**Hand-over note: foldable mini camera quadcopter**

The customer sells gadgets to people who have never flown. He wants a small camera quadcopter that folds into a bag. He expects to take 100,000 a year.

What he needs:

- **Flight:** 15 minutes of hovering on one charge. It holds height and place by itself, indoors too. It carries nothing but its own camera.
- **Picture:** live on a phone, from level to straight down, set from the ground. The camera must clear a flat floor at every setting.
- **Folded:** within 140 x 110 x 55 mm, blades on, no tools.
- **Mass:** at most 170 g ready to fly, well clear of the 250 g registration line.
- **Life:** 50 flying hours on the same motors. His last model came back with worn ones.
- **Knocks:** beginners hit furniture. At walking pace an arm should give, not break. A broken blade is changed at home with one small tool. He will sell clip-on blade guards later, so they need somewhere to hold.
- **Battery:** the user swaps it, and it must not go in upside down. It charges within 90 minutes, in the craft or out of it, from his standard lead with a USB Micro-B plug. Packs travel by air, so UN 38.3 applies.
- **Off:** one button stops everything, even if the software hangs.
- **Surroundings:** dry, calm weather and living rooms, 0 to 40 °C.
- **Cost:** 25 euros ex works for the craft, without handset.

We are an ordinary maker of small consumer electronics. We have machining, painting, board assembly, plastics and welding in house. Suppliers do castings, springs, pressings, sheet metal, turned and headed parts, rubber, foam, motors, cells and cameras.

# The design

**What 15 minutes asks of rotors and cell**

I budget 139 g. Bought parts take about 74 g of it, 38 g of that the cell. Each rotor then carries 0.34 N in hover.

The propellers are 113 mm across. Front and rear axes stand 114 mm apart, so larger discs would overlap. Four discs have 0.040 m² and need 1.36^1.5 / √(2 × 1.2 × 0.040) = 5 W of ideal power. With blades at half the ideal and drives at 60%, that is 17 W. Electronics bring it to about 18 W.

Fifteen minutes take 18 × 0.25 = 4.5 Wh. One 2,000 mAh cell holds 7.4 Wh.

At 8,200 rpm each shaft needs about 2.5 W / 859 rad/s = 2.9 mN m. The motor is rated at 4.5. At 12,300 rpm torque grows with the square of speed to 6.5 mN m, against a peak of 7. That leaves 7% on an estimate, so torque and heat have to be measured, and the top speed capped if they are too high. Thrust is then about twice the weight, 0.75 N per rotor. That is the load case for the arms in flight; a knock is harder.

**Getting it into the bag**

The arms turn about upright posts, the front pair rearward by 110° and the rear pair forward by 100°. The front arms' undersides are 20.5 mm higher, so the rear set lies below the front one. The rear arms fold first, out of the way of the front legs.

| Question | Taken | Alternative | Why it loses |
|---|---|---|---|
| Fold | Two heights, toward each other | All arms at one height | 73 and 67 mm arms collide between posts 56 mm apart |
| | | Rear arms fold rearward | About 175 mm long |
| Propeller | Two hinged blades | Rigid, 113 mm | About 197 mm long when folded |
| Drive | Brushless, direct | Brushed with gears | Brushes and teeth wear within the 50 hours asked |
| Cell | 2,000 mAh | 1,200 mAh | At 10 C it gives 12 A of the 15 A needed, and its 4.4 Wh fall just short of the 4.5 |
| Camera | One tilt axis | Two-axis stabilised mount | Second motor and driver, against the 25 euros |
| Arm hinge | Moulded post | Steel pin and bush | Four pins and a pressing step, again cost |

**Hinges that hold in flight and give in a knock**

Each arm ends in an eye on a 4 mm post, with 0.2 mm of play across and 0.15 mm along. The front eyes are held between deck and top cover, the rear ones between belly and frame.

The arm's lid ends in a springy tongue with a ridge, which drops into a groove when the arm is open or folded. Each groove lies 2.5° past its stop, so the ridge's flank keeps pressing the arm against the stop.

The motor's reaction puts at most 7 mN m on this hinge. I estimate that the detent lets go at 60 mN m and peaks near 100, to be tested. A push of 0.1 / 0.073 = 1.4 N at the motor then folds the arm. This helps only along the fold. Up and down the neck must take the blow, and I estimate that in PC-ABS it yields from about 6 N at the rotor. In ABS it would from about 5 N.

**Blades that fling themselves open**

A blade weighs about 0.85 g with its centre 27 mm from the rotor's axis. At full speed it pulls with 0.00085 × 1,288² × 0.027 = 38 N. That swings it out without a spring. Glass-filled nylon keeps the thin blade stiff. A shoulder screw holds each blade and leaves 0.15 mm of end play, so tightening it never clamps the blade.

**The camera under the nose**

The head turns on two round cheeks, with a 2 g servo inside it. The servo's toothed output is pressed into the right cheek, so the head turns itself. Even with all of its 7 g or so at 10 mm from the axis, it needs 0.7 mN m. The servo is rated at 6.

The tilt axis is 18.3 mm above the floor. The lower front edge swings at a radius of 15.9 mm and leaves 2.4 mm. This sets the length of the front legs.

**A pack that beginners handle**

The pack slides into the tail. Its two upper edges are chamfered and the tunnel's corners are filled to match, so an inverted pack stops at the mouth. A tongue under its floor latches it.

The pack holds its own fuse, protection and 2 A charger, so it charges anywhere and is guarded in transit. Above the cell 1.8 mm stays free for swelling. Four motors at 3.5 A draw 14 A, and the electronics up to 0.9 A. The cell gives 20 A, and the receptacle is rated for as much; its contacts are not yet proved for it.

**Boards, leads and senses**

One board, 64 mm long, lies under the top cover. It carries the speed controllers, the radio, a barometer for height and the power button. The button works a latch that cuts drives and rails without the processor. A watchdog on the board trips the same latch when the flight loop misses its pulses for 0.1 s. A small camera looks through the belly and holds the place.

Three thin wires run inside each arm and leave the eye beside the post, so folding twists them little. Ribbon and servo wires rise through a slot in the deck.

**Materials and processes**

At 100,000 a year steel moulds pay, so nearly every own piece is moulded.

| Pieces | Material | Process | What it asks of the shape |
|---|---|---|---|
| Top cover, frame, belly, button | ABS | Injection moulding | Walls about 1.2 mm, draft, openings along the draw |
| Arms and lids | PC-ABS | Injection moulding | Channel open below; left and right need their own cavities |
| Blades, two hands | PA6-GF30 | Injection moulding | Trailing edge 0.3 mm, gate at the eye |
| Camera housing, cheeks, bezels | ABS | Injection moulding | Housing split on the tilt axis |
| Camera trim | ABS | Injection moulding, sprayed | Bars 1.1 mm wide, to fill |
| Camera window, lamp lenses | PC | Injection moulding | Polished mould |
| Pack case and lid | ABS V0 | Injection moulding, ultrasonic weld | Step joint; a slide frees the latch |
| Blade screws | Steel C10C | Cold heading, rolled thread | Round steps, nickel plated |
| Battery contacts | Brass C260 | Stamping | Flat blade |
| Boards | FR4 | Etching and reflow | Supplied in panels |
| Pads | Foam | Die cutting | Flat outline |

Motors, servo, cameras, video module, cell and small screws are bought.

**Putting it together, taking it apart**

Arms, camera, boards and pack are built on the bench. Lamps and video module go into the frame first. With the frame on its back, the camera, rear arms and belly follow. Turned over, it takes the main board, front arms, button and top cover. Blades and pack come last.

The user undoes one cross-head screw per blade. With the pack out, four screws reached through the belly free the top cover and the front arms. A rear arm needs belly and top cover off, since its eye sits in the one and its plug under the other.

**Check against the brief**

- **15 minutes:** 4.5 of 7.4 Wh by estimate; to be tested in flight.
- **Holding height and place:** sensors fitted; to be tested.
- **Live picture:** video module fitted; to be tested, as is setting the tilt from the ground.
- **Level to straight down, clear of the floor:** met on a flat floor, by 2.4 mm. I estimate 1.4 mm with play and flex. Grass will touch it.
- **Folded size:** met, about 126 x 95 x 49 mm of 140 x 110 x 55, with the blades laid back along the arms.
- **170 g:** met at 139 g estimated, and still met if it comes out 15 g heavier.
- **50 hours:** no brushes or gears in the drives; to be tested.
- **Knocks:** missed in part. Arms give along their fold only; a fall onto one rotor can bend a neck. Arms and lids are of PC-ABS, which takes harder knocks than ABS for about 2 g more. Necks and hinges still have to be sized for a walking-pace blow, 0.5 × 0.139 × 1.4² = 0.14 J, at some further cost in mass.
- **Blade change:** one screwdriver does it. A used screw has lost its thread lock, so each spare blade comes with a new screw that is coated with it. The two hands can be mixed up. A wrong one tips the craft over at take-off, so each blade and its arm carry the same letter, A or B, sunk 0.2 mm into their upper faces. A user who doesn't look can still get it wrong. That stays open: bells and blades have to differ so that neither hand seats on the other's bell.
- **Guards:** a lip 3 mm high stands out 3.8 mm past each motor cup; the hold is to be tested with the guards.
- **Pack not upside down:** met; the tunnel's corners are filled by 2.55 mm, and the pack has 0.3 mm of play.
- **90 minutes:** 2 Ah at 2 A is an hour, plus the taper at the end; to be tested. Belly and case have windows for the Micro-B plug. USB must give 2 × 4.2 / 5 = 1.7 A before losses, and Micro-B contacts are rated at 1.8 A. The charger's losses have to be worked out, and its current lowered if they take the draw past 1.8 A. The customer has to say what his supply gives.
- **UN 38.3:** to be tested.
- **Off button:** answered by circuit with the craft in hand. In the air only the software can stop it, so the watchdog trips the button's latch when the processor hangs; the craft then drops, and the customer has to say whether he wants that. Latch and watchdog are to be tested.
- **0 to 40 °C, dry:** vents above and below, no seals; heat to be tested, and flying time at 0 °C, where the cell gives less. Full throttle puts 14.9 A through the receptacle. One for 15 A would have next to nothing in hand, so it is rated at 20 A, as much as the cell gives. Its contacts are 5 x 0.8 mm, in which 20 A make 5 A/mm², no more than 15 A would in 0.6 mm. But each stands on two pins of 1.1 x 0.8 mm, in which 20 A make 11 A/mm²; their heating has to be worked out, and the pins widened if need be. The receptacle may need more room than the 11 x 8 x 7.6 mm drawn; its maker has to confirm the size.
- **25 euros:** not costed; parts, moulds and labour have to be added up before release. One tilt axis, moulded hinges and headed screws serve it.

**What comes next**

Necks and hinges that take a walking-pace blow are not in the model that follows. They hold up its release until they are worked out and tested. So do the sums and changes left open above, the tests of the button's latch, watchdog and receptacle, the customer's answers, and the maker's word on the receptacle's size.

design.py (build123d, millimetres) builds the pieces and their assembly, and ends with product, the parts list, where each made piece names the folder of its shop programs. Its other words: bodies: what moves as one, the first standing still; joins: how the copies of a body hold; joints: a tree, each at 0 in the pose drawn; after: joints that move first; holds_by: the pair that keeps a setting, or hand, or load; stops: copies that meet at the end of a range; followers: pushed along until they touch; cables: drawn only; order: each copy with the way it comes from, and how far; show: about six seconds of the product at work; comes_out: pulls right out; limbs: a latch, tab or flap that bends as part of its piece; yearly: how many are made in a year; spec: the ratings, loads, sizes and flows of such a product; drives: what moves each axis; tools: tool points with their payload; balances: it walks, flies, swims or balances. Part 1 of 3:

FILE: design.py
"""Folding mini camera quadcopter with brushless motors. x forward, y to the left, z up."""
import math
from dataclasses import dataclass
from functools import cache

from build123d import *


# ---------------------------------------------------------------- mouldings and screws
WALL = 1.2
RIB = 1.0
DRAFT = 1.0
PIN_DRAFT = 0.6
FAR = 150                      # reach of cutting bodies
SCREW_D, SCREW_HEAD, SCREW_LENGTH = 1.7, 3.2, 5     # thread-forming screws 1.7 x 5, countersunk (KB) and pan head (PB)
SCREW_PILOT, SCREW_CLEAR, SCREW_RIM, SCREW_POINT = 1.35, 1.9, 0.1, 0.4
PILOT_DEPTH = 4.5
BOSS_D = 3.5
LEAD_IN = 0.3
WELL_D, COLLAR = 3.8, 0.8      # screw wells, and the collar on each that centres its boss
COLLAR_PLAY = 0.3              # of a boss in its collar
LETTER_DEEP, ARM_LETTER, BLADE_LETTER = 0.2, 20, (20, -2)       # letters that pair blades with arms: depth, way from the motor's axis, and place on a blade
LETTERS = {  # outline, and the islands in it
    "A": [[(-1.7, -2.2), (-0.45, 2.2), (0.45, 2.2), (1.7, -2.2), (0.95, -2.2), (0.64, -1.1), (-0.64, -1.1), (-0.95, -2.2)],
          [(-0.44, -0.4), (-0.15, 0.6), (0.15, 0.6), (0.44, -0.4)]],
    "B": [[(-1.4, -2.2), (-1.4, 2.2), (0.9, 2.2), (1.4, 1.6), (1.4, 0.5), (1.1, 0), (1.5, -0.5), (1.5, -1.6), (1, -2.2)],
          [(-0.7, 0.35), (-0.7, 1.55), (0.7, 1.55), (0.7, 0.35)], [(-0.7, -1.55), (-0.7, -0.35), (0.8, -0.35), (0.8, -1.55)]]}

# ---------------------------------------------------------------- upper body
DECK = 32                      # top of the frame's deck, rim of the top cover
CEILING = DECK - WALL
TAIL = -46.7
UPPER_PLAN = [(TAIL, 12.8), (-38.5, 16.3), (-18, 17.3), (1, 17.5), (7, 23.7), (47.4, 23.7), (59.8, 11.6)]
CANOPY_DRAFT = 3
CROWN_X, CROWN_Z, CROWN_R = 7, 48.4, 255
BACK_ROUND = 2.2
WING = [(17, 0.6), (22.2, 1.9), (23.9, 5.6), (28, 14.5)]      # y, and drop under the crown
PANEL_EDGE = [(3, 16.8, 0.05), (9, 16.6, 0.5), (16, 16.4, 0.6), (23, 16.2, 0.6), (29.8, 15.9, 0.6), (36, 14.8, 0.5), (42.2, 13.6, 0.4)]   # the middle panel's bevelled step: x, y, height
NOSE_FACETS = [((29.8, 16.4, 46.8), (41.5, 14.3, 45.6), (40, 22.2, 43.8)),
               ((52.4, 13.4, 43.9), (59, 11.4, 42), (47.5, 23, 41.9))]
NOSE_SLOPE = ((52.4, 0, 43.9), (59, 0, 42), (59, 10, 42))
BROW = 40.7                    # seam of cover and frame round the nose
BROW_BAND = 0.4
LAMP_LEAN, CHIN_LEAN = 19, 39
SCOOP_X, SCOOP_Z, SCOOP_HALF, SCOOP_SLOPE = 42.8, 44.2, 12.8, 45
GRILLE_COUNT, GRILLE_PITCH, GRILLE_SLOT = 13, 2, (1.2, 1.0)
VENT = [(-39.3, 6.1), (-20.7, 6.9)]
VENT_DEPTH, VENT_COUNT, VENT_PITCH, VENT_SLOT = 0.9, 5, 2.3, (15.4, 1.1)
BUTTON_X, BUTTON_D, BUTTON_NECK, BUTTON_ROOT, BUTTON_GAP = 1.8, 8.3, 3.5, -3.2, 0.25
BUTTON_DISH = (5.2, 0.2)
BUTTON_STEM, BUTTON_SOCKET, BUTTON_FLANGE_D, BUTTON_FLANGE_Z, BUTTON_POST = 4.2, 1.6, 10.8, 46.4, 2.4
COVER_SCREWS = {(31.4, 8.6): 41.2, (-39.4, 10.2): 38}         # place, and the height at which the deck's well meets the cover's boss

# ---------------------------------------------------------------- lower body
BULKHEAD, BULKHEAD_CHAMFER = 35.6, 0.7
LOWER_PLAN = [(TAIL, 16.4), (-42.6, 23.3), (-38.8, 28), (-29.2, 28), (-20.5, 17.3), (-18, 17.3), (1, 17.5), (14, 18.9), (BULKHEAD, 18.9)]
LOWER_DRAFT = 1.5
SKIRT_WALL = 1.55              # the frame's side walls at their root
SHOULDER_FRONT = -19
SHOULDER_FACETS = [((-20, 17.6, DECK), (-45, 17.6, DECK), (-30, 27.8, 27.7)),
                   ((TAIL, 17, DECK), (-42.4, 23.3, 26.1), (-33, 27.8, 27.7))]
REAR_FLOOR, FRONT_FLOOR = 13.1, 11
BELLY_LINE = [(-11.5, REAR_FLOOR), (-10, FRONT_FLOOR), (32.5, FRONT_FLOOR), (BULKHEAD + 1, 16)]
REAR_SEAM, MID_SEAM, FRONT_SEAM = 19.9, 18, 25
SEAM = [(-11, REAR_SEAM), (-10.7, MID_SEAM), (26, MID_SEAM), (27.8, FRONT_SEAM)]
JOWL_TOP, JOWL_FOOT, JOWL_Z = (25, 42), (26.5, BULKHEAD - 0.8), 25.5
JOWL_POCKET = (32.6, 37, 18.6, 21.4, 28.9)          # x from, to, y from, to, floor
FOOT, FOOT_D, FOOT_DRAFT = (-35.4, 7.9), 5, 4.5
BELLY_SCREW = (25.5, 12.8)
BELLY_VENT_X, BELLY_VENT_Y, BELLY_VENT_PITCH, BELLY_VENT_COUNT, BELLY_VENT_SLOT = -0.5, 5, 3, 6, (1.4, 5)
GUIDE_X, RAIL_Y, STOP_RIB = (-16, -3, 12), 10, 1.4  # guides and rails of the battery tunnel, and ribs that take a knock
MOUTH_FLARE = (0.5, 1.2)                            # the tunnel's lead-in: wide, long
GUARD_X = (TAIL + 0.4, -18.5)                       # walls between the tunnel and the shoulders
DUCT_X, DUCT_Y, DUCT_FLOOR = (-35.6, -29.8), 16.2, 0.95         # takes a rear motor's lead and plug up past the pack
NOSE_LEAD_SLOT, NOSE_LEAD_SIZE = (29.4, 0), (8.8, 10.6)         # a ribbon's 12.5 mm tail passes on the diagonal
CAMERA_LEAD_HALF, CAMERA_LEAD_Z = 5.5, 17                       # notch in the bulkhead

# ---------------------------------------------------------------- arms
ARM_WALL, ARM_DRAFT, ARM_CHAMFER = 1.1, 3, 0.8
NECK_HALF, KNEE_HALF, WRIST_HALF, WRIST_HIGH, CREST = 3.9, 4, 4.5, 6.9, 13.7
WRIST_BLEND, RAMP_BLEND = 6, 2.5                    # radii between beam and motor cup, and between neck and crest
NECK_WALL, NECK_ROOF = 1.6, 1.4                     # they thin beyond the knee
EYE_D, EYE_HUB, EYE_HIGH, EYE_RIM = 11.4, 6, 5.2, 1.25
EYE_POCKETS = [(85, 125), (160, 195)]               # the eye is solid but for these, and the leads' groove
EYE_SLOT = (-125, -100)                             # the motor leads leave the eye between these angles
POST_D, POST_PLAY, END_PLAY = 4, 0.2, 0.15          # the detent lifts the eye by its end play
POST_SOCKET, POST_FIN = 1.2, 5.4                    # a rear post's seat in the belly, and the reach of the fin that bears on the eye
SHOE = (8, 2)                                       # the cover's rib that bears on an open front arm: reach, width
LUG_ANGLE, LUG_REACH, LUG_HALF, LUG_HEEL = 210, 7.1, 1, 2.6     # the rear arms' stop
OPEN_STOP, FOLD_STOP = (6.6, 8.4, 10.5), (10.8, 12.2, 7.7)      # the front arms' stops: from, to along the neck, and out from its middle
DETENT_R, DETENT_TIP, DETENT_FLANK, DETENT_DEEP = (3.4, 4.7), 0.8, 40, 0.65      # a ridge and its grooves
GROOVE_FLOOR = 0.4                                  # narrower than the ridge's tip, which bears on the flanks only
DETENT_BIAS = 2.5                                   # a groove lies so many degrees past its stop, so that its flank presses the arm against it
TONGUE_ROOT, TONGUE_THICK, TONGUE_TIP = 12.7, 2.1, 1.4          # the ridge's spring
TONGUE_BEND, TONGUE_LIFT, TONGUE_GUIDE = 0.85, 6.5, (4.6, 7)    # how far it bends between the grooves, in mm and degrees, and the pad that guides it
CUP_D, CUP_HIGH, CUP_DRAFT = 19.4, 8.3, 4.5
CUP_SEAT, CUP_SEAT_D, CUP_FLOOR = 6.4, 15.4, 1.7
LIP_HIGH, LIP_BACK, LIP_NOSE = 3, (0.7, 9.9), (6.8, 6.7)          # socket of the propeller guard: offset and radius of its two rounds
LIP_POCKET_HALF = 6.6
LID_PLAY = 0.15
GATE_FLAT = 0.5                                     # a flat on a rear cover's rim leaves room for the gate's vestige
LID_SCREW = (2, 5.5)                                # from the motor's axis
LEG_TOP, LEG_CHAMFER = (3, 11, 3.4), 0.8            # from, to (beyond the motor's axis), half width
LEG_FOOT = (3.3, 7.2, 2.3)                          # the leg's inner face leans no further than its mould draws
LEG_RIB_REACH, LEG_RIB_HIGH, LEG_PROP = 7.2, 3.2, 2             # ribs that carry the leg's moment to two props under the cup's floor
NECK_DIMPLE_X, NECK_DIMPLE = 10, (2, 0.15)          # on the rear arms
WIRE_D, LEAD_D = 0.6, 1.3                           # a wire of 28 AWG and a motor's three together
NOTCH_PLAY = 0.25                                   # the cover's edge stands back from the stops
LEAD_R = (EYE_HUB + EYE_D - 2 * EYE_RIM) / 4        # the leads' way round the hub


@dataclass(frozen=True)
class Arm:
    """An arm in its own frame: origin on the pivot at the height of its underside, x toward the motor; it folds clockwise."""
    pivot: tuple
    motor: tuple
    floor: float               # height of its underside
    seat: float                # height of the face that its eye turns on
    knee: tuple
    ramp: float                # where the neck ends
    heel: float                # where the underside is down to the floor
    fold: float
    hand: int                  # the side on which it is used unmirrored

    @property
    def length(self):
        return math.dist(self.pivot, self.motor)

    @property
    def under(self):
        return self.seat + END_PLAY - self.floor

    @property
    def eye_top(self):
        return self.seat + END_PLAY + EYE_HIGH

    @property
    def screws(self):
        x = self.heel + 4
        return [(x, self.middle(x) + 0.5), *((self.length + LID_SCREW[0], s * LID_SCREW[1]) for s in (1, -1))]

    @property
    def letter(self):
        x = self.length - ARM_LETTER
        return x, self.middle(x)

    @property
    def neck_angle(self):
        return math.degrees(math.atan2(self.knee[1], self.knee[0]))

    def middle(self, x):
        return self.knee[1] * min(x / self.knee[0], (self.length - x) / (self.length - self.knee[0]))

    def heading(self, side):
        return side * math.degrees(math.atan2(self.motor[1] - self.pivot[1], self.motor[0] - self.pivot[0]))

    def place(self, side):
        return Pos(self.pivot[0], side * self.pivot[1], self.floor) * Rot(0, 0, self.heading(side))

    def point(self, side, x, y, z=0, folded=0):
        """Where a point of the unmirrored arm lies in the craft."""
        flip = side * self.hand
        return tuple((self.place(side) * Rot(0, 0, -flip * folded) * Pos(x, flip * y, z)).position)

    def by_neck(self, side, plan, folded=0):
        """A plan that is given along and across the neck, as it lies in the craft."""
        return [self.point(side, *p, 0, folded - self.neck_angle)[:2] for p in plan]


LEFT, RIGHT = 1, -1
SIDES = (LEFT, RIGHT)
FRONT = Arm(pivot=(19, 18.3), motor=(57, 81), floor=29.5, seat=DECK, knee=(19.5, 3.9), ramp=15.5, heel=24, fold=110, hand=RIGHT)
REAR = Arm(pivot=(-36.5, 22.2), motor=(-57, 86.5), floor=9, seat=REAR_FLOOR + WALL, knee=(15.7, 1.8), ramp=13, heel=23, fold=100, hand=LEFT)

# ---------------------------------------------------------------- motors (1503 outrunner, 9 teeth, 12 magnets) and blades
CAN_D, CAN_WALL, CAN_FOOT, CAP_FOOT, CAP_TOP = 17.6, 0.65, 2.2, 6.6, 8.4
WINDOW_D, HUB_D, SPOKE_WIDE, SPOKE_NARROW = 14.8, 4.2, 4.4, 1.3
BASE_D, BASE_HIGH, TUBE_D, MOUNT_CIRCLE, MOUNT_D = 14.8, 1.6, 5.2, 9.5, 1.6     # three M1.6 on 9.5 mm
CORE_D, CORE_FOOT, CORE_HIGH, TEETH, MAGNETS, AIR_GAP = 15, 2.6, 3, 9, 12, 0.15
MAGNET_GAP = (0.8, 0.35)
TOOTH, COIL_FROM, COIL_TO, COIL_THICK = 1.1, 3.6, 6.7, 0.65
SHAFT_D, BEARING_D, BEARING_HIGH, CLIP_D, CLIP_THICK = 1.5, 4, 2, 3.2, 0.3
SHOULDER_D = 3.4                                    # the base's bore between the bearings, whose outer rings stop on it
MOUNT_SCREW = (3, 4, 0.3)                           # length, and its flange across and thick
BLADE_CIRCLE, BLADE_EYE_D, BLADE_EYE_HIGH, BLADE_PLAY = 9.6, 5.7, 4.7, 0.15
BELL_BOSS_D, BELL_BOSS_HIGH = 3, 0.6                # tapped bosses on the bell, inside the blades' eyes
BELL_RELIEF = (1.7, 0.5)                            # counterbore for the screw's thread run-out, so that its shoulder seats
PIVOT_HEAD_D, PIVOT_HEAD_HIGH, PIVOT_D, PIVOT_THREAD, PIVOT_PITCH, PIVOT_THREAD_LENGTH = 3.8, 1, 2.4, 1.6, 0.35, 2.3
PIVOT_SHOULDER = BLADE_EYE_HIGH + BLADE_PLAY - PIVOT_HEAD_HIGH - BELL_BOSS_HIGH
CROSS, CROSS_DEPTH = (2.2, 0.55), 1
BLADE_TAIL = 0.3                                    # thickness of the trailing edge
# along the chord from the nose, and share of the thickness; it stays full far enough aft for the tail to fill
AEROFOIL = [(0.015, 0.4), (0.06, 0.72), (0.15, 0.92), (0.3, 1), (0.55, 1), (0.8, 0.92), (0.93, 0.6), (1, 0)]
BLADE_SWING, BLADE_SPLAY = (-128, 131), 12          # until a blade meets its fellow; how far stowed blades turn off the arm
BLADE = [  # x from the pivot; leading edge y, z; trailing edge y, z; thickness; camber
    (1, 1.9, 3.2, -1.9, 1.4, 1.5, 0), (3.5, 2.5, 3.8, -2.6, 1, 1.3, 0.1), (6.5, 4, 4.3, -4.5, 0.6, 1.2, 0.3),
    (10, 5.5, 4.6, -6.3, 0.5, 1.1, 0.5), (14, 5.9, 4.6, -7.6, 0.5, 1.1, 0.6), (20, 5.7, 4.4, -8.5, 0.6, 1.1, 0.7),
    (27, 5.2, 3.9, -8.9, 0.7, 1.1, 0.7), (34, 4.5, 3.4, -8.5, 0.9, 1.1, 0.6), (41, 3.7, 3, -7.3, 1.2, 1.05, 0.45),
    (47, 2.8, 2.7, -5.4, 1.6, 1, 0.3), (51.8, 1.9, 2.5, -2.6, 2, 0.95, 0.1)]
ROTORS = {  # arm, side, sense (1: anticlockwise from above), angle of the blades
    "front right": (FRONT, RIGHT, 1, 29), "front left": (FRONT, LEFT, -1, -30),
    "rear right": (REAR, RIGHT, -1, -19), "rear left": (REAR, LEFT, 1, 15)}

# ---------------------------------------------------------------- camera head (origin on the tilt axis) and its cheeks
TILT_AT, TILT_RANGE = (46, 0, 18.3), 90
HEAD_WALL = 1.1
HEAD_SECTION = [(9.8, -10.2), (11.6, -8.2), (11.6, 1), (11.6, 8.6), (9.2, 11.6)]   # y, z at the split
FACE_SECTION = [(6.5, -9.1), (7.1, -8.2), (7.9, 1.2), (11.1, 8.1), (8.8, 11.3)]
HEAD_HALF = HEAD_SECTION[2][0]
HEAD_WAIST, HEAD_FACE, HEAD_BACK, HEAD_FLAT = 5.5, 11.1, -9.3, -3.4
HEAD_SCREW, HEAD_LEAD_SLOT = (6.6, -6.2), (13.2, 3) # the window passes the ribbon's 12.5 mm tail and the servo's plug
WINDOW_THICK, PANE_HIGH, TRIM_FORK = 1.2, 0.4, 3.3
TRIM_THICK, TRIM_WIDE, TRIM_BEVEL = 1.1, 1.1, 0.5   # wide enough to fill
LENS_Z, LENS_D, SIDE_LENS, SIDE_LENS_D = -3, 6.2, (4.9, 6.9), 4.6
PEGS, PEG_D = [(2.2, 8.1), (-2.2, 8.1)], 1.5
MODULE_WIDE, MODULE_DEEP = 8, 3.5
SERVO_WIDE, SERVO_Y, SERVO_Z = 6.4, (-7, 8), (-3.4, 10)
SPLINE_D, SPLINE_ROOT, SPLINE_TEETH, SPLINE_LENGTH, SPLINE_PRESS = 3, 2.5, 12, 4.2, 0.06     # the servo's toothed output
TRUNNION_D, TRUNNION_Y, TRUNNION_PLAY = 5.6, 8.2, 0.2
CHEEK_Y = HEAD_HALF + 0.3
CHEEK_STEPS = [(9, 15.6), (8.2, 17.2), (5, 18.6)]   # radius, outer y
CHEEK_NOTCH_ANGLE, CHEEK_NOTCH = 35, (3.2, 2.6)
TAB_Y, TAB_Z, TAB_PLAY = (13.2, 15.6), 16.3, 0.1
CHEEK_SCREW, CHEEK_FOOT = (31, sum(TAB_Y) / 2), (4.4, 4.6, 1.6)                 # the foot that is screwed to the frame: long, wide, thick

# ---------------------------------------------------------------- lamps
LAMP_ALONG, LAMP_Z = 4, 36.5
BEZEL_D, BEZEL_HIGH, SLEEVE_D, SLEEVE_LENGTH, LED_D = 7.8, 1.1, 5.2, 3.6, 3
LAMP_WINDOW = SLEEVE_D + 0.1
LAMP_LENS_D, LAMP_LENS_HIGH = 6.2, 2.1

# ---------------------------------------------------------------- battery pack
PACK_X, PACK_HALF, PACK_WALL, PACK_PLAY = (-49.7, 22), 14.3, 1.1, 0.3
PACK_FOOT = REAR.seat + 0.1
PACK_FLOOR, PACK_SEAM, PACK_TOP = PACK_FOOT + PACK_WALL, 27.7, CEILING - 0.2
PACK_KEY, PACK_NOSE = 2.4, 0.8                      # chamfers: the lid's, which key it in the tunnel, and the nose's lead-in
SEAM_STEP, WELD_BEAD = (0.55, 0.4), 0.25            # the lid's tongue, wide and deep, and the energy director on it
CELL_SIZE, CELL_X, CELL_EDGE = (57, 25.6, 12.2), -19.8, 3       # 1.8 mm are free above it, for 10% of swelling
CELL_END, CELL_MIDDLE, CELL_TOP = CELL_X + CELL_SIZE[0] / 2, PACK_FLOOR + CELL_SIZE[2] / 2, PACK_FLOOR + CELL_SIZE[2]
CELL_PAD = (14, 9, 1)
PARTITION_X, TAB_NOTCH = CELL_END + CELL_PAD[2], (7.4, 12.4)    # the wall between cell and board, and its notches for the cell's tabs
THERMISTOR_AT, THERMISTOR_SIZE, THERMISTOR_PADS = (2, 7.8), (6, 3.6, 0.5), [(-1.7, 0.35), (-0.4, 0.35)]
LATCH_X, LATCH_HALF, LATCH_THICK, LATCH_GAP = (-55, -29), 4.5, 2.3, 1.7         # a tongue under the closed floor, which is its stop
LATCH_FOOT, LATCH_HEEL, LATCH_PLAY, LATCH_LIFT = PACK_FOOT - LATCH_GAP - LATCH_THICK, -13, 0.3, 4.5
BARB_X, BARB_HALF, BARB_HIGH, BARB_LONG = -43, 3.5, 1, 4
THUMB_RIBS = {-54.4: 2.9, -52: 2.3, -49.6: 1.7}     # the pad behind the tail: x, and height under the tongue
BEAK = [(LATCH_X[0], 5), (PACK_X[0], 9.5)]          # the forefinger's grip on the lid
PACK_VENT_X, PACK_VENT_Y, PACK_VENT_SLOT = 17, (7.4, 9.8), (4.6, 1.2)
PACK_BOARD_X, PACK_BOARD_SIZE, PACK_BOARD_CORNER = 13, (25.4, 13), 1
PACK_BOARD_Z = PACK_FLOOR + PACK_BOARD_SIZE[1] / 2
CELL_TAB = (10, 18.3)
RECEPTACLE_HALF, RECEPTACLE_Z = 5.5, 23
USB_WINDOW, PLUG_WINDOW = (3.6, 8.6), (8.5, 12)

# ---------------------------------------------------------------- boards
BOARD_X, BOARD_HALF, BOARD_Z, BOARD_THICK, BOARD_CORNER = (-36, 28), 12, 35.5, 1, 1.5
BOARD_WIDE_X, BOARD_WIDE_HALF = (-29.4, 9.4), 14.9  # it is wider where the motors' sockets stand
BOARD_TOP = BOARD_Z + BOARD_THICK
BOARD_SCREWS, BOARD_HOLE = [(-33, 9), (13, 9)], 1.9
MOTOR_PLUG, MOTOR_PLUG_PITCH, MOTOR_PLUG_SIZE = {FRONT: (5.2, 12.6), REAR: (-25.2, 12.6)}, 1.5, (6, 3.4)
WIFI_PLUG, SERVO_PLUG, LAMP_PLUG, PLUG_HIGH = (24.6, 4.6), (24.6, -4.6), (19, 9), 4.3
AERIAL_PAD = (-34.3, 4)
CONTACT_X, CONTACT_Y, CONTACT_WIDE, CONTACT_THICK, CONTACT_TIP = 18.5, 2.5, 5, 0.8, 25
CONTACT_PIN, CONTACT_PIN_PITCH, CONTACT_PIN_HOLE = 1.1, 3, 1.5
SWITCH_SIZE, SWITCH_HIGH, PLUNGER_D, PLUNGER_HIGH, SWITCH_TRAVEL = 5.1, 1.5, 2, 2.3, 0.3
BARO_AT, BARO_SIZE, FOAM_SIZE = (-5.5, 2), (2.5, 2, 1), (5, 4, 3)
WIFI_X, WIFI_SIZE, WIFI_SOCKET, WIFI_SOCKET_X = 42.5, (14, 22, 1), (3, 15, 2.4), 5.3       # a 24-way socket for each camera's ribbon
FLOW_X, FLOW_WIDE, FLOW_HIGH, FLOW_LENS_D = 27.5, 7, 3, 4


# ================================================================ sketching aids
def tan(degrees):
    return math.tan(math.radians(degrees))


def polar(r, degrees):
    return r * math.cos(math.radians(degrees)), r * math.sin(math.radians(degrees))


def both_sides(half):
    """A plan that is symmetric about x."""
    return [(x, -y) for x, y in half] + half[::-1]


def symmetric(half):
    """A cross-section that is symmetric about its upright axis."""
    return half + [(-y, z) for y, z in half[::-1]]


def pairs(*points):
    return [(x, side * y) for x, y in points for side in SIDES]


def oblong(x0, x1, y0, y1):
    return [(x0, y0), (x1, y0), (x1, y1), (x0, y1)]


def around(at, size):
    return oblong(at[0] - size[0] / 2, at[0] + size[0] / 2, at[1] - size[1] / 2, at[1] + size[1] / 2)


def inset(points, by):
    """The polygon with every side moved inward."""
    corners = [Vector(p) for p in points]
    way = math.copysign(1, sum(a.cross(b).Z for a, b in zip(corners, corners[1:] + corners[:1])))
    inward = [Vector(0, 0, way).cross(b - a).normalized() for a, b in zip(corners, corners[1:] + corners[:1])]
    moved = [p + (inward[k - 1] + inward[k]) * (by / (1 + inward[k - 1].dot(inward[k]))) for k, p in enumerate(corners)]
    return [(p.X, p.Y) for p in moved]


def outline(points, z=0, plane=Plane.XY):
    return Wire.make_polygon([plane.from_local_coords((x, y, z)) for x, y in points])


def drafted(points, z0, z1, draft=0, level=None, plane=Plane.XY):
    """An extrusion from z0 that narrows toward z1; it has the given outline at level (z0 if left out)."""
    if not draft:
        return Solid.extrude(Face(outline(points, z0, plane)), plane.z_dir * (z1 - z0))
    slope = tan(draft) * math.copysign(1, z1 - z0)
    level = z0 if level is None else level
    return Solid.make_loft([outline(inset(points, slope * (z - level)), z, plane) for z in (z0, z1)], ruled=True)


def across(profile, half=FAR):
    """A side profile (x, z) extruded to both sides."""
    return drafted(profile, -half, half, plane=Plane.XZ)


def under(line):
    """All that lies under a side profile, which runs on level at both ends."""
    return across([(-FAR, -FAR), (FAR, -FAR), (FAR, line[-1][1]), *line[::-1], (-FAR, line[0][1])])


def pin(at, d, z0, z1, draft=PIN_DRAFT, plane=Plane.XY):
    """A round boss or hole, d across at z0, that narrows toward z1."""
    base = Plane(plane.from_local_coords((*at, z0)), x_dir=plane.x_dir, z_dir=plane.z_dir * (z1 - z0))
    if not draft:
        return Solid.make_cylinder(d / 2, abs(z1 - z0), base)
    return Solid.make_cone(d / 2, d / 2 - abs(z1 - z0) * tan(draft), abs(z1 - z0), base)


def turned(profile, at=(0, 0), plane=Plane.XY):
    """A profile (r, z) revolved about an upright axis."""
    wire = Wire.make_polygon([plane.from_local_coords((at[0] + r, at[1], z)) for r, z in profile])
    return Solid.revolve(Face(wire), 360, Axis(plane.from_local_coords((*at, 0)), plane.z_dir))


def pilot(at, z, way, depth=PILOT_DEPTH, plane=Plane.XY):
    """The cored hole for a thread-forming screw, with its lead-in and draft; it has its size half way down the thread."""
    r = lambda h: SCREW_PILOT / 2 + (PILOT_DEPTH / 2 - h) * tan(PIN_DRAFT)
    steps = [(0, 0), (r(0) + LEAD_IN, 0), (r(LEAD_IN), LEAD_IN), (r(depth), depth), (0, depth)]
    return turned([(radius, z + way * h) for radius, h in steps], at, plane)


def well(at, foot, seat):
    """A screw well that rises to a boss's end, with a collar that centres the boss; and the room in it for screw and driver."""
    r = (BOSS_D + COLLAR_PLAY) / 2
    tower = pin(at, WELL_D + 2 * RIB, seat + COLLAR, foot + WALL, -PIN_DRAFT)
    socket = turned([(0, seat), (r, seat), (r, seat + COLLAR - LEAD_IN), (r + LEAD_IN, seat + COLLAR), (0, seat + COLLAR)], at)
    return tower, [socket, pin(at, WELL_D, seat - WALL, foot - LEAD_IN, -PIN_DRAFT), countersink(at, seat - WALL, 1)]


def countersink(at, z, way, thick=WALL, plane=Plane.XY):
    head, clear = SCREW_HEAD / 2 + 0.05, SCREW_CLEAR / 2
    cone = SCREW_RIM - 0.05
    steps = [(0, 0), (head, 0), (head, cone), (clear, cone + head - clear), (clear, thick), (0, thick)]
    return turned([(r, z + way * h) for r, h in steps], at, plane)


def facet(points, side=LEFT, depth=0):
    """The plane through three points of an upper face, lowered by depth."""
    a, b, c = (Vector(x, side * y, z) for x, y, z in points)
    normal = (b - a).cross(c - a).normalized()
    return Plane(a, z_dir=normal * math.copysign(1, normal.Z)).offset(-depth)


# ================================================================ the body's skin
def roof(depth):
    """The crown and the sloping wings, turned about the crown's centre."""
    half = [(y, CROWN_Z - drop) for y, drop in WING] + [(WING[-1][0], CEILING - 10)]
    points = inset(symmetric(half[::-1]), depth)
    radius, centre = CROWN_R - depth, CROWN_Z - CROWN_R
    y = points[len(half) - 1][0]
    z = centre + math.sqrt(radius ** 2 - y ** 2)
    with BuildPart() as part:
        with BuildSketch(Plane.YZ.offset(CROWN_X)) as sketch:
            with BuildLine():
                ThreePointArc((y, z), (0, centre + radius), (-y, z))
                Polyline((-y, z), *points[len(half) + 1:], *points[:len(half) - 1], (y, z))
            make_face()
        revolve(axis=Axis((CROWN_X, 0, centre), (0, 1, 0)), revolution_arc=36)
    return part.part.rotate(Axis((CROWN_X, 0, centre), (0, 1, 0)), -18)


def panel_step(side, depth):
    """What is taken off a wing beside the raised middle panel."""
    def section(x, y, high):
        radius = math.sqrt(CROWN_R ** 2 - y ** 2)
        z = CROWN_Z - CROWN_R + math.sqrt(radius ** 2 - (x - CROWN_X) ** 2) - depth
        y -= depth * tan(12)
        return outline([(side * (y - 1.5), z + high), (side * (y + 1.5), z - high), (side * (y + 7), z - high - 0.3), (side * (y + 7), z + 2)], x, Plane.YZ)
    return Solid.make_loft([section(*row) for row in PANEL_EDGE], ruled=True)


@cache
def canopy(depth=0):
    """The top cover's outside, or the room that lies depth inside it."""
    with BuildPart() as part:
        add(drafted(inset(both_sides(UPPER_PLAN), depth), DECK - depth, CROWN_Z + 1, CANOPY_DRAFT, level=DECK))
        add(roof(depth), mode=Mode.INTERSECT)
        fillet([e for e in part.edges() if e.bounding_box().min.Z > BROW - 2 and e.center().X < BUTTON_ROOT], BACK_ROUND - depth)
        for plane in [facet(NOSE_SLOPE, depth=depth), *(facet(f, side, depth) for f in NOSE_FACETS for side in SIDES)]:
            split(bisect_by=plane, keep=Keep.BOTTOM)
        add([panel_step(side, depth) for side in SIDES], mode=Mode.SUBTRACT)
        scoop = inset(oblong(SCOOP_X, UPPER_PLAN[-1][0], -SCOOP_HALF, SCOOP_HALF), -depth * tan(SCOOP_SLOPE / 2))
        add(drafted(scoop, SCOOP_Z - depth, CROWN_Z, -SCOOP_SLOPE), mode=Mode.SUBTRACT)
        vent = drafted(inset(both_sides(VENT), -depth), CROWN_Z, BROW - 2, CANOPY_DRAFT, level=CROWN_Z - 3)
        add(vent - roof(VENT_DEPTH + depth), mode=Mode.SUBTRACT)
    return part.part


def nose_planes(depth=0):
    """The left lamp face, the right one and the chin, which lean back under the brow."""
    level = BROW - BROW_BAND
    edge = inset(both_sides(UPPER_PLAN), (level - DECK) * tan(CANOPY_DRAFT))
    n = len(UPPER_PLAN)
    planes = []
    for corner, tip, lean in ((n + 1, n, LAMP_LEAN), (n - 2, n - 1, LAMP_LEAN), (n - 1, n, CHIN_LEAN)):
        a, b = Vector(*edge[corner], level), Vector(*edge[tip], level)
        out = (b - a).cross(Vector(0, 0, 1)).normalized()
        out *= math.copysign(1, out.X)
        planes.append(Plane(a, x_dir=b - a, z_dir=out - Vector(0, 0, tan(lean))).offset(-depth))
    return planes


@cache
def nose_space(depth, top=BROW):
    """What lies under the brow, in front of the nose faces set back by depth."""
    space = drafted(oblong(BULKHEAD - 2, 2 * TILT_AT[0], -27, 27), CEILING - 1, top)
    with BuildPart() as inside:
        add(space)
        for plane in nose_planes(depth):
            split(bisect_by=plane, keep=Keep.BOTTOM)
    return space - inside.part


def lamp_plane(side):
    face = nose_planes()[side == RIGHT]
    down = face.y_dir * ((LAMP_Z - face.origin.Z) / face.y_dir.Z)
    return Plane(face.origin + face.x_dir * LAMP_ALONG + down, x_dir=face.x_dir, z_dir=face.z_dir)


@cache
def over_shoulders(depth=0):
    """The air above both rear shoulders."""
    pieces = []
    for side in SIDES:
        space = drafted(oblong(-FAR, SHOULDER_FRONT, side * 5, side * FAR), REAR_SEAM + 2, CROWN_Z)
        with BuildPart() as solid:
            add(space)
            for points in SHOULDER_FACETS:
                split(bisect_by=facet(points, side, depth), keep=Keep.BOTTOM)
        pieces.append(space - solid.part)
    return pieces


@cache
def hull(depth=0):
    """The lower body's outside, or the belly's room that lies depth inside it."""
    x, y = LOWER_PLAN[-1]
    plan = LOWER_PLAN if depth else [*LOWER_PLAN[:-1], (x - BULKHEAD_CHAMFER, y), (x, y - BULKHEAD_CHAMFER)]
    with BuildPart() as part:
        add(drafted(inset(both_sides(plan), depth), DECK, FRONT_FLOOR - 1, LOWER_DRAFT))
        side_view = [(-FAR, REAR_FLOOR), *BELLY_LINE, (BULKHEAD + 1, FAR), (-FAR, FAR)]
        add(across(inset(side_view, depth)), mode=Mode.INTERSECT)
    return part.part


def hull_face(at_deck, z):
    """Where a wall of the lower plan stands at height z."""
    return at_deck - (DECK - z) * tan(LOWER_DRAFT)


def tunnel_mouth(z0, z1, more=0):
    half = PACK_HALF + PACK_PLAY + more
    return drafted(oblong(TAIL - 20, TAIL + 3, -half, half), z0, z1, -PIN_DRAFT)


def tunnel_section():
    """The pack's section with its play; the filled upper corners refuse a pack that is upside down."""
    half, key = PACK_HALF + PACK_PLAY, PACK_KEY + 0.15
    return symmetric([(half, REAR.seat), (half, CEILING - key), (half - key, CEILING)])


def mouth_flare(tail, more=0):
    wide, long = MOUTH_FLARE
    return drafted(inset(tunnel_section(), -more), tail + long, tail - 1, -math.degrees(math.atan2(wide, long)), plane=Plane.YZ)


def guard(side):
    """The wall between the tunnel and a shoulder, with the tunnel's filled corner."""
    _, (half, knee), (key, top) = tunnel_section()[:3]
    section = [(half + 0.1, REAR_SEAM), (half, knee), (key, top), (key, top + 0.1), (half + 1.1, top + 0.1), (half + 1, REAR_SEAM)]
    return drafted([(side * y, z) for y, z in section], *GUARD_X, plane=Plane.YZ)


def duct(side):
    """The way from a shoulder up to the deck, over the tunnel's corner and under the cover's rim: its half from above, and its half from below."""
    _, (half, knee), _ = tunnel_section()[:3]
    wall, level = half + 1.1, half + knee + DUCT_FLOOR * math.sqrt(2)
    upper = [(level - DECK + 0.3, DECK + 1), (level - DECK + 0.3, DECK - 0.3), (wall, level - wall), (wall, DECK + 1)]
    lower = [(wall, CEILING - 3), (DUCT_Y + 0.8, CEILING - 3), (DUCT_Y + 0.8, CEILING), (DUCT_Y, DECK - 0.4), (DUCT_Y, DECK + 1), (wall, DECK + 1)]
    return [drafted([(side * y, z) for y, z in section], *DUCT_X, plane=Plane.YZ) for section in (upper, lower)]


def arm_plan(arm, depth=0):
    """The plan of neck and beam, or of the channel that lies depth inside them."""
    half = [(0, NECK_HALF), (arm.knee[0], KNEE_HALF), (arm.length - 5, WRIST_HALF)]
    if depth:
        thick = depth * NECK_WALL / ARM_WALL
        half = [(0, NECK_HALF - thick), (arm.knee[0], KNEE_HALF - thick), (arm.heel + 2, KNEE_HALF + 0.05 - depth), (arm.length - 5, WRIST_HALF - depth)]
    return [(x, arm.middle(x) - w) for x, w in half] + [(x, arm.middle(x) + w) for x, w in half[::-1]]


def swing(arm, side):
    """The plan of what an arm's neck sweeps."""
    plan = inset(arm_plan(arm), -0.03)
    rim = [(*polar(arm.knee[0] + 2, 0), 0, arm.fold * k / 3) for k in range(4)]
    points = [(*plan[5], 0, 0), (*plan[4], 0, 0), *rim[1:3], (*plan[1], 0, arm.fold), (*plan[0], 0, arm.fold)]
    return [arm.point(side, *p)[:2] for p in points]


def ridge(tip, high, wide=DETENT_TIP, longer=0):
    """A detent's ridge, along x and pointing down to z = tip."""
    def section(h):
        half, ends = wide / 2 + h / tan(DETENT_FLANK), longer + h / 10
        return outline(oblong(DETENT_R[0] - ends, DETENT_R[1] + ends, -half, half), tip + h)
    return Solid.make_loft([section(0), section(high)], ruled=True)


def grooves(arm):
    """The seats of an arm's detent, open and folded."""
    groove = ridge(arm.seat - arm.floor - DETENT_DEEP, DETENT_DEEP, GROOVE_FLOOR, 0.15)
    return [arm.place(side) * Rot(0, 0, side * arm.hand * (arm.neck_angle - folded)) * groove for side in SIDES for folded in (-DETENT_BIAS, arm.fold + DETENT_BIAS)]


def neck_room(arm, side, top, more=0):
    """The room that a neck sweeps, open upward; its two flanks are the faces of the stops."""
    return drafted(inset(swing(arm, side), arm.under * tan(ARM_DRAFT) - more), arm.seat - more, top, -PIN_DRAFT)


def front_notch(side, more=0):
    """The cover's notch for a front arm."""
    return drafted(inset(swing(FRONT, side), -NOTCH_PLAY - more), CEILING, FRONT.eye_top + 0.1 + NOTCH_PLAY + more, ARM_DRAFT, level=FRONT.floor)


# ================================================================ body shells
def make_top_cover():
    eye_top = FRONT.eye_top
    with BuildPart() as fittings:
        for place, seat in COVER_SCREWS.items():
            add([pin(at, BOSS_D, seat, CROWN_Z, -PIN_DRAFT) for at in pairs(place)])
        for side, at in zip(SIDES, pairs(FRONT.pivot)):      # sockets for the front posts, each tied to the wall by a rib that bears on the open arm
            add(pin(at, EYE_HUB, eye_top, CROWN_Z, -PIN_DRAFT))
            add(drafted(FRONT.by_neck(side, oblong(0, SHOE[0], -SHOE[1] / 2, SHOE[1] / 2)), eye_top, CROWN_Z, -PIN_DRAFT))
        add(canopy(WALL / 2), mode=Mode.INTERSECT)
    with BuildPart() as part:
        add(canopy())
        add(canopy(WALL), mode=Mode.SUBTRACT)
        add(nose_space(WALL), mode=Mode.SUBTRACT)
        add([front_notch(side) for side in SIDES], mode=Mode.SUBTRACT)
        add(fittings.part)
        add([pilot(at, seat, 1) for place, seat in COVER_SCREWS.items() for at in pairs(place)], mode=Mode.SUBTRACT)
        for at in pairs(FRONT.pivot):
            add(pin(at, POST_D + 0.15, eye_top, eye_top + 7), mode=Mode.SUBTRACT)
            add(pin(at, POST_D + 2 * LEAD_IN, eye_top, eye_top + LEAD_IN, 45), mode=Mode.SUBTRACT)
        with BuildSketch(Plane.XY.offset(CROWN_Z + 1)):
            with Locations(((VENT[0][0] + VENT[1][0]) / 2 + 0.4, 0)), GridLocations(0, VENT_PITCH, 1, VENT_COUNT):
                Rectangle(*VENT_SLOT)
            with Locations((SCOOP_X - 0.8, 0)), GridLocations(0, GRILLE_PITCH, 1, GRILLE_COUNT):
                Rectangle(*GRILLE_SLOT)
        extrude(amount=BROW - CROWN_Z, mode=Mode.SUBTRACT)
        extrude(button_outline(BUTTON_GAP), amount=-3, mode=Mode.SUBTRACT)
    return part.part


def button_outline(gap=0):
    with BuildSketch(Plane.XY.offset(CROWN_Z + gap - 0.1)) as sketch, Locations((BUTTON_X, 0)):
        Circle(BUTTON_D / 2 + gap)
        Rectangle(BUTTON_X - BUTTON_ROOT + gap, BUTTON_NECK + 2 * gap, align=(Align.MAX, Align.CENTER))
    return sketch.sketch


def make_button():
    """A cap that lies loose on the switch's plunger; the cover guides it and keeps its flange."""
    at, top, tip = (BUTTON_X, 0), CROWN_Z - 0.1, BOARD_TOP + SWITCH_HIGH + PLUNGER_HIGH
    foot, roof_z, r = BUTTON_FLANGE_Z - RIB, top - WALL - BUTTON_DISH[1], PLUNGER_D / 2 + 0.1
    with BuildPart() as part:
        extrude(button_outline(), amount=BUTTON_FLANGE_Z - top)
        add(pin(at, BUTTON_FLANGE_D, foot, BUTTON_FLANGE_Z))
        add(pin(at, BUTTON_D - 2 * RIB, foot, roof_z), mode=Mode.SUBTRACT)
        add(pin(at, BUTTON_STEM, tip - BUTTON_SOCKET, roof_z, -PIN_DRAFT))
        mouth = tip - BUTTON_SOCKET
        add(turned([(0, mouth), (r + 0.15, mouth), (r, mouth + LEAD_IN), (r, tip), (0.75, tip), (0.68, roof_z), (0, roof_z)], at), mode=Mode.SUBTRACT)
        add(pin(at, BUTTON_DISH[0], top, top - BUTTON_DISH[1], 45), mode=Mode.SUBTRACT)
    return part.part


def jowl_pocket(side, more=0):
    x0, x1, y0, y1, floor = JOWL_POCKET
    return drafted(inset(oblong(x0, x1, side * y0, side * y1), -more), DECK + 1, floor - more, 15, level=DECK)


def make_frame():
    with BuildPart() as deck:                                # the deck, with the nose rising from it
        add(drafted(both_sides(UPPER_PLAN), DECK, BROW, CANOPY_DRAFT))
        add(nose_space(WALL), mode=Mode.INTERSECT)
        add(drafted(both_sides(UPPER_PLAN), DECK, CEILING, LOWER_DRAFT))
        for plane in nose_planes():
            split(bisect_by=plane, keep=Keep.BOTTOM)
    with BuildPart() as room:
        add(drafted(inset(both_sides(LOWER_PLAN), SKIRT_WALL), CEILING, FRONT_FLOOR, -PIN_DRAFT))
        add(over_shoulders(WALL), mode=Mode.SUBTRACT)
    with BuildPart() as part:
        add(hull())
        add([under(SEAM), *over_shoulders()], mode=Mode.SUBTRACT)
        for side in SIDES:
            inner, wing, wall = side * 17.8, side * (UPPER_PLAN[4][1] - 0.2), side * LOWER_PLAN[-1][1]
            add(Solid.make_loft([outline(oblong(*JOWL_TOP, inner, wing), CEILING), outline(oblong(*JOWL_FOOT, side * 18, wall - side * 0.4), JOWL_Z)], ruled=True))
        add([room.part, tunnel_mouth(CEILING, MID_SEAM)], mode=Mode.SUBTRACT)
        add(deck.part)
        add([guard(side) for side in SIDES])
        add([mouth_flare(TAIL), *(half for side in SIDES for half in duct(side))], mode=Mode.SUBTRACT)
        add([jowl_pocket(side) for side in SIDES], mode=Mode.SUBTRACT)
        for at in pairs(FRONT.pivot):                        # front hinge posts
            top = DECK + EYE_HIGH + 3
            add(turned([(0, DECK), (POST_D / 2, DECK), (POST_D / 2 - 0.08, top - LEAD_IN), (POST_D / 2 - 0.08 - LEAD_IN, top), (0, top)], at))
            add(pin(at, POST_D - 2 * RIB, top, DECK + 2), mode=Mode.SUBTRACT)
        for side in SIDES:                                   # ribs that stop the front arms, open and folded, and the wall of their pocket
            open_stop = FRONT.by_neck(side, oblong(*OPEN_STOP[:2], NECK_HALF - 1, OPEN_STOP[2]))
            fold_stop = FRONT.by_neck(side, oblong(*FOLD_STOP[:2], -FOLD_STOP[2], 1 - NECK_HALF), FRONT.fold)
            pocket = FRONT.by_neck(side, oblong(OPEN_STOP[0], FOLD_STOP[1] - 0.2, -NECK_HALF - RIB, 1 - NECK_HALF), FRONT.fold)
            for plan, top in ((open_stop, FRONT.eye_top), (fold_stop, FRONT.eye_top), (pocket, FRONT.eye_top - 0.1)):
                add(drafted(plan, DECK, top, PIN_DRAFT) - neck_room(FRONT, side, CROWN_Z))
        for side, at in zip(SIDES, pairs(REAR.pivot)):       # rear hinge posts on finned columns, let into the belly and screwed to it
            r, end = POST_D / 2, REAR.seat - POST_SOCKET
            post = turned([(0, end), (r - 0.1 - LEAD_IN, end), (r - 0.1, end + LEAD_IN), (r, REAR.eye_top), (r + 0.13, DECK), (0, DECK)], at)
            fins = [oblong(-EYE_HUB / 2 + 0.2, POST_FIN, -WALL / 2, WALL / 2), oblong(-WALL / 2, WALL / 2, -EYE_HUB / 2 + 0.2, EYE_HUB / 2 - 0.2)]
            column = post.fuse(*(drafted(REAR.by_neck(side, plan), REAR.eye_top, DECK, -PIN_DRAFT) for plan in fins))
            add(column.cut(*over_shoulders(WALL / 2)))
            add(pilot(at, end, 1), mode=Mode.SUBTRACT)
        for at in pairs(BELLY_SCREW, CHEEK_SCREW):
            add(pin(at, BOSS_D, FRONT_SEAM, CEILING, -DRAFT))
            add(pilot(at, FRONT_SEAM, 1), mode=Mode.SUBTRACT)
        for at in pairs(*BOARD_SCREWS):
            add(pin(at, BOSS_D, BOARD_Z, DECK, -DRAFT))
            add(pilot(at, BOARD_Z, -1, BOARD_Z - CEILING), mode=Mode.SUBTRACT)
        add(pin((BUTTON_X, 0), BUTTON_POST, BOARD_Z, DECK, -DRAFT))      # backs the board under the button
        for tower, room in (well(at, CEILING, seat) for place, seat in COVER_SCREWS.items() for at in pairs(place)):
            add(tower)
            add(room, mode=Mode.SUBTRACT)
        add(grooves(FRONT), mode=Mode.SUBTRACT)
        with BuildSketch(Plane.XY.offset(DECK)):             # ways for leads and battery contacts
            with Locations(NOSE_LEAD_SLOT):
                RectangleRounded(*NOSE_LEAD_SIZE, 1)
            with Locations(*pairs((CONTACT_X, CONTACT_Y))):
                Rectangle(CONTACT_WIDE + 0.3, CONTACT_THICK + 0.4)
        extrude(amount=-WALL, mode=Mode.SUBTRACT)
        add([lamp_window(side) for side in SIDES], mode=Mode.SUBTRACT)
    return part.part


def lamp_window(side):
    """Square, so that core and cavity meet in it without a slide; the bezel covers it."""
    return drafted(around((0, 0), (LAMP_WINDOW,) * 2), -WALL, 0, plane=lamp_plane(side))


def keel(depth=0):
    """The hump under the tail, or the channel in it in which the pack's latch runs."""
    foot, knee = LATCH_FOOT - 0.2 - WALL, LATCH_X[1] + 3
    side_view = inset([(-FAR, foot), (knee, foot), (BELLY_LINE[0][0] + 4, REAR.seat - 0.3), (BELLY_LINE[0][0] + 4, FAR), (-FAR, FAR)], depth)
    half, tail = LATCH_HALF + 0.4 + WALL - depth, TAIL - 20 if depth else -hull_face(-TAIL, foot)
    return drafted(oblong(tail, BELLY_LINE[0][0] + 0.5, -half, half), foot - 1, REAR.seat if depth else REAR_FLOOR + 0.5, -DRAFT, level=foot) & across(side_view)


def belly_notches(more=0):
    """Notches in the belly's rim: for the rear arms, the cheeks' tabs, the camera's leads and the pack."""
    notches, top = [], FRONT_SEAM + 1
    for side in SIDES:
        notches.append(neck_room(REAR, side, top, more))
        notches.append(pin((REAR.pivot[0], side * REAR.pivot[1]), EYE_D + 0.5 + 2 * more, REAR.seat - more, top, -PIN_DRAFT))
        notches.append(drafted(inset(oblong(BULKHEAD - 3, BULKHEAD + 3, side * TAB_Y[0], side * TAB_Y[1]), -TAB_PLAY - more), TAB_Z - more, top, -PIN_DRAFT))
    notches.append(drafted(inset(oblong(BULKHEAD - 3, BULKHEAD + 3, -CAMERA_LEAD_HALF, CAMERA_LEAD_HALF), -more), CAMERA_LEAD_Z - more, top, -DRAFT))
    return [*notches, tunnel_mouth(REAR.seat - more, top, more), mouth_flare(-hull_face(-TAIL, REAR.seat), more), keel(WALL - more)]


def make_belly():
    with BuildPart() as ribs:
        for side in SIDES:
            for x in GUIDE_X:                                # guide the pack
                add(drafted(oblong(x - RIB / 2, x + RIB / 2, side * (PACK_HALF + PACK_PLAY), side * 20), FRONT_FLOOR, MID_SEAM, PIN_DRAFT))
            add(drafted(around(((BELLY_LINE[0][0] + PACK_X[1]) / 2, side * RAIL_Y), (PACK_X[1] - BELLY_LINE[0][0] + 1, RIB)), FRONT_FLOOR, REAR.seat, PIN_DRAFT))
            # the rear arm's stops: one rib meets its lug when it is open, the other its neck when it is folded
            open_stop = [REAR.point(side, *p, 0, -LUG_ANGLE)[:2] for p in oblong(EYE_D / 2 - 0.5, 11, LUG_HALF + 0.03, LUG_HALF + STOP_RIB)]
            folded_stop = REAR.by_neck(side, oblong(5.2, REAR.knee[0], -NECK_HALF - STOP_RIB + 0.2, -NECK_HALF + 0.6), REAR.fold)
            add([drafted(plan, REAR.seat - 0.3, REAR.eye_top, PIN_DRAFT) for plan in (open_stop, folded_stop)])
        add(drafted(oblong(PACK_X[1], PACK_X[1] + STOP_RIB, -BELLY_SCREW[1], BELLY_SCREW[1]), FRONT_FLOOR, PACK_FOOT + 3, PIN_DRAFT))   # the pack's stop
        add(hull(WALL / 2), mode=Mode.INTERSECT)
    with BuildPart() as part:
        add(hull())
        add(under(SEAM), mode=Mode.INTERSECT)
        add(hull(WALL), mode=Mode.SUBTRACT)
        add([ribs.part, keel()])
        add([pin(at, FOOT_D, REAR_FLOOR, 0, FOOT_DRAFT) for at in pairs(FOOT)])
        add(belly_notches(), mode=Mode.SUBTRACT)
        add([pin(at, FOOT_D - 2 * RIB, REAR.seat, WALL, FOOT_DRAFT) for at in pairs(FOOT)], mode=Mode.SUBTRACT)
        for tower, room in (well(at, FRONT_FLOOR, FRONT_SEAM) for at in pairs(BELLY_SCREW)):
            add(tower)
            add(room, mode=Mode.SUBTRACT)
        for at in pairs(REAR.pivot):                         # sockets for the rear posts
            add(pin(at, POST_D + 2 * WALL + 0.4, REAR_FLOOR, REAR_FLOOR - POST_SOCKET, 10))
            add([pin(at, POST_D - 0.05, REAR.seat, REAR.seat - POST_SOCKET), countersink(at, REAR_FLOOR - POST_SOCKET, 1)], mode=Mode.SUBTRACT)
        add(grooves(REAR), mode=Mode.SUBTRACT)
        with BuildSketch(Plane.XY.offset(LATCH_FOOT - 2)):
            with Locations(*pairs((BELLY_VENT_X, BELLY_VENT_Y))), GridLocations(BELLY_VENT_PITCH, 0, BELLY_VENT_COUNT, 1):
                SlotOverall(BELLY_VENT_SLOT[1], BELLY_VENT_SLOT[0], rotation=90)
            with Locations(*pairs(*COVER_SCREWS)):           # the driver reaches the cover's screws through these
                Circle(WELL_D / 2)
            with Locations((PACK_BOARD_X + BOARD_THICK + 1.4, 0)):      # the charging plug goes in here
                RectangleRounded(*PLUG_WINDOW, 1.5)
            with Locations((FLOW_X, 0)):
                Circle(FLOW_LENS_D / 2 + 0.05)
            with Locations((BARB_X - LATCH_PLAY, 0)):        # the latch's barb catches in this window
                Rectangle(BARB_LONG + 2 * LATCH_PLAY, 2 * BARB_HALF + 0.8, align=(Align.MIN, Align.CENTER))
        extrude(amount=REAR.seat - LATCH_FOOT + 2.5, mode=Mode.SUBTRACT)
    return part.part


# ================================================================ arms
def underside(arm):
    return [(arm.ramp, arm.under), (arm.heel, 0)]

@cache
def arm_body(arm, depth=0):
    """Neck, beam, eye and motor cup as one solid, or the room that lies depth inside them."""
    neck_top, start, end = arm.under + EYE_HIGH, -EYE_D, arm.length
    ceiling = CUP_SEAT - CUP_FLOOR * depth / ARM_WALL
    neck_roof = neck_top - depth * (NECK_ROOF / ARM_WALL - 1)
    side_view = [(start, -3), (end, -3), (end, WRIST_HIGH - 1), (end - CUP_D / 2, WRIST_HIGH), (arm.knee[0], CREST), (arm.ramp, neck_roof), (start, neck_roof)]
    with BuildPart() as part:
        add(drafted(arm_plan(arm, depth), -1, CREST + 1, ARM_DRAFT, level=0))
        with BuildSketch(Plane.XZ) as side:
            Polygon(*inset(side_view, depth), align=None)
            if not depth:
                fillet(side.vertices().sort_by_distance((arm.ramp, neck_roof))[0], RAMP_BLEND)
        extrude(amount=FAR, both=True, mode=Mode.INTERSECT)
        if not depth:
            for edge in [e for e in part.edges() if e.length > 25 and e.center().Z > WRIST_HIGH]:       # chamfers along the back
                out = Vector(0, math.copysign(1, edge.center().Y - arm.middle(edge.center().X)), -1)
                split(bisect_by=facet([edge @ 0, edge @ 1, edge @ 0 + out], depth=ARM_CHAMFER / math.sqrt(2)), keep=Keep.BOTTOM)
        else:
            add(pin((end, 0), CUP_SEAT_D + 2 * depth, ceiling, CUP_HIGH + 1, 0), mode=Mode.SUBTRACT)
        if depth < ARM_WALL:
            add(pin((0, 0), EYE_D - 2 * depth, arm.under - 1, neck_top - depth, DRAFT))
        add(pin((end, 0), CUP_D - 2 * depth + 2 * tan(CUP_DRAFT), -1, ceiling if depth else CUP_HIGH, CUP_DRAFT))
    return part.part


def wrist_blend(arm):
    """Fills the corners between beam and cup."""
    def section(z, back):
        w, r = WRIST_HALF - 0.15 - z * tan(ARM_DRAFT) - back, CUP_D / 2 - 0.05 - z * tan(CUP_DRAFT) - back
        centre = Vector(-math.sqrt((r + WRIST_BLEND) ** 2 - (w + WRIST_BLEND) ** 2), w + WRIST_BLEND, z)
        on_beam, on_cup = Vector(centre.X, w, z), Vector(centre.X * r / (r + WRIST_BLEND), centre.Y * r / (r + WRIST_BLEND), z)
        middle = centre + ((on_beam + on_cup) / 2 - centre).normalized() * WRIST_BLEND
        other = [Vector(p.X, -p.Y, z) for p in (on_cup, middle, on_beam)]
        return Wire([Edge.make_three_point_arc(on_beam, middle, on_cup), Edge.make_line(on_cup, other[0]), Edge.make_three_point_arc(*other), Edge.make_line(other[2], on_beam)])
    blend = Solid.make_loft([section(-1, 0), section(WRIST_HIGH - ARM_CHAMFER, 0), section(WRIST_HIGH - 0.05, ARM_CHAMFER)], ruled=True)
    return blend.rotate(Axis.Z, -math.degrees(math.atan2(arm.knee[1], arm.length - arm.knee[0]))).translate((arm.length, 0, 0))


def eye_groove(arm, angles, top):
    """A groove round the hub, from the eye's underside."""
    def section(z):
        way = Edge.make_circle(LEAD_R - 0.05, Plane.XY.offset(z), start_angle=angles[0], end_angle=angles[1])
        return way.offset_2d(LEAD_R + 0.05 - EYE_HUB / 2 - (z - arm.under) * tan(PIN_DRAFT))
    return Solid.make_loft([section(arm.under - 0.1), section(top)], ruled=True)
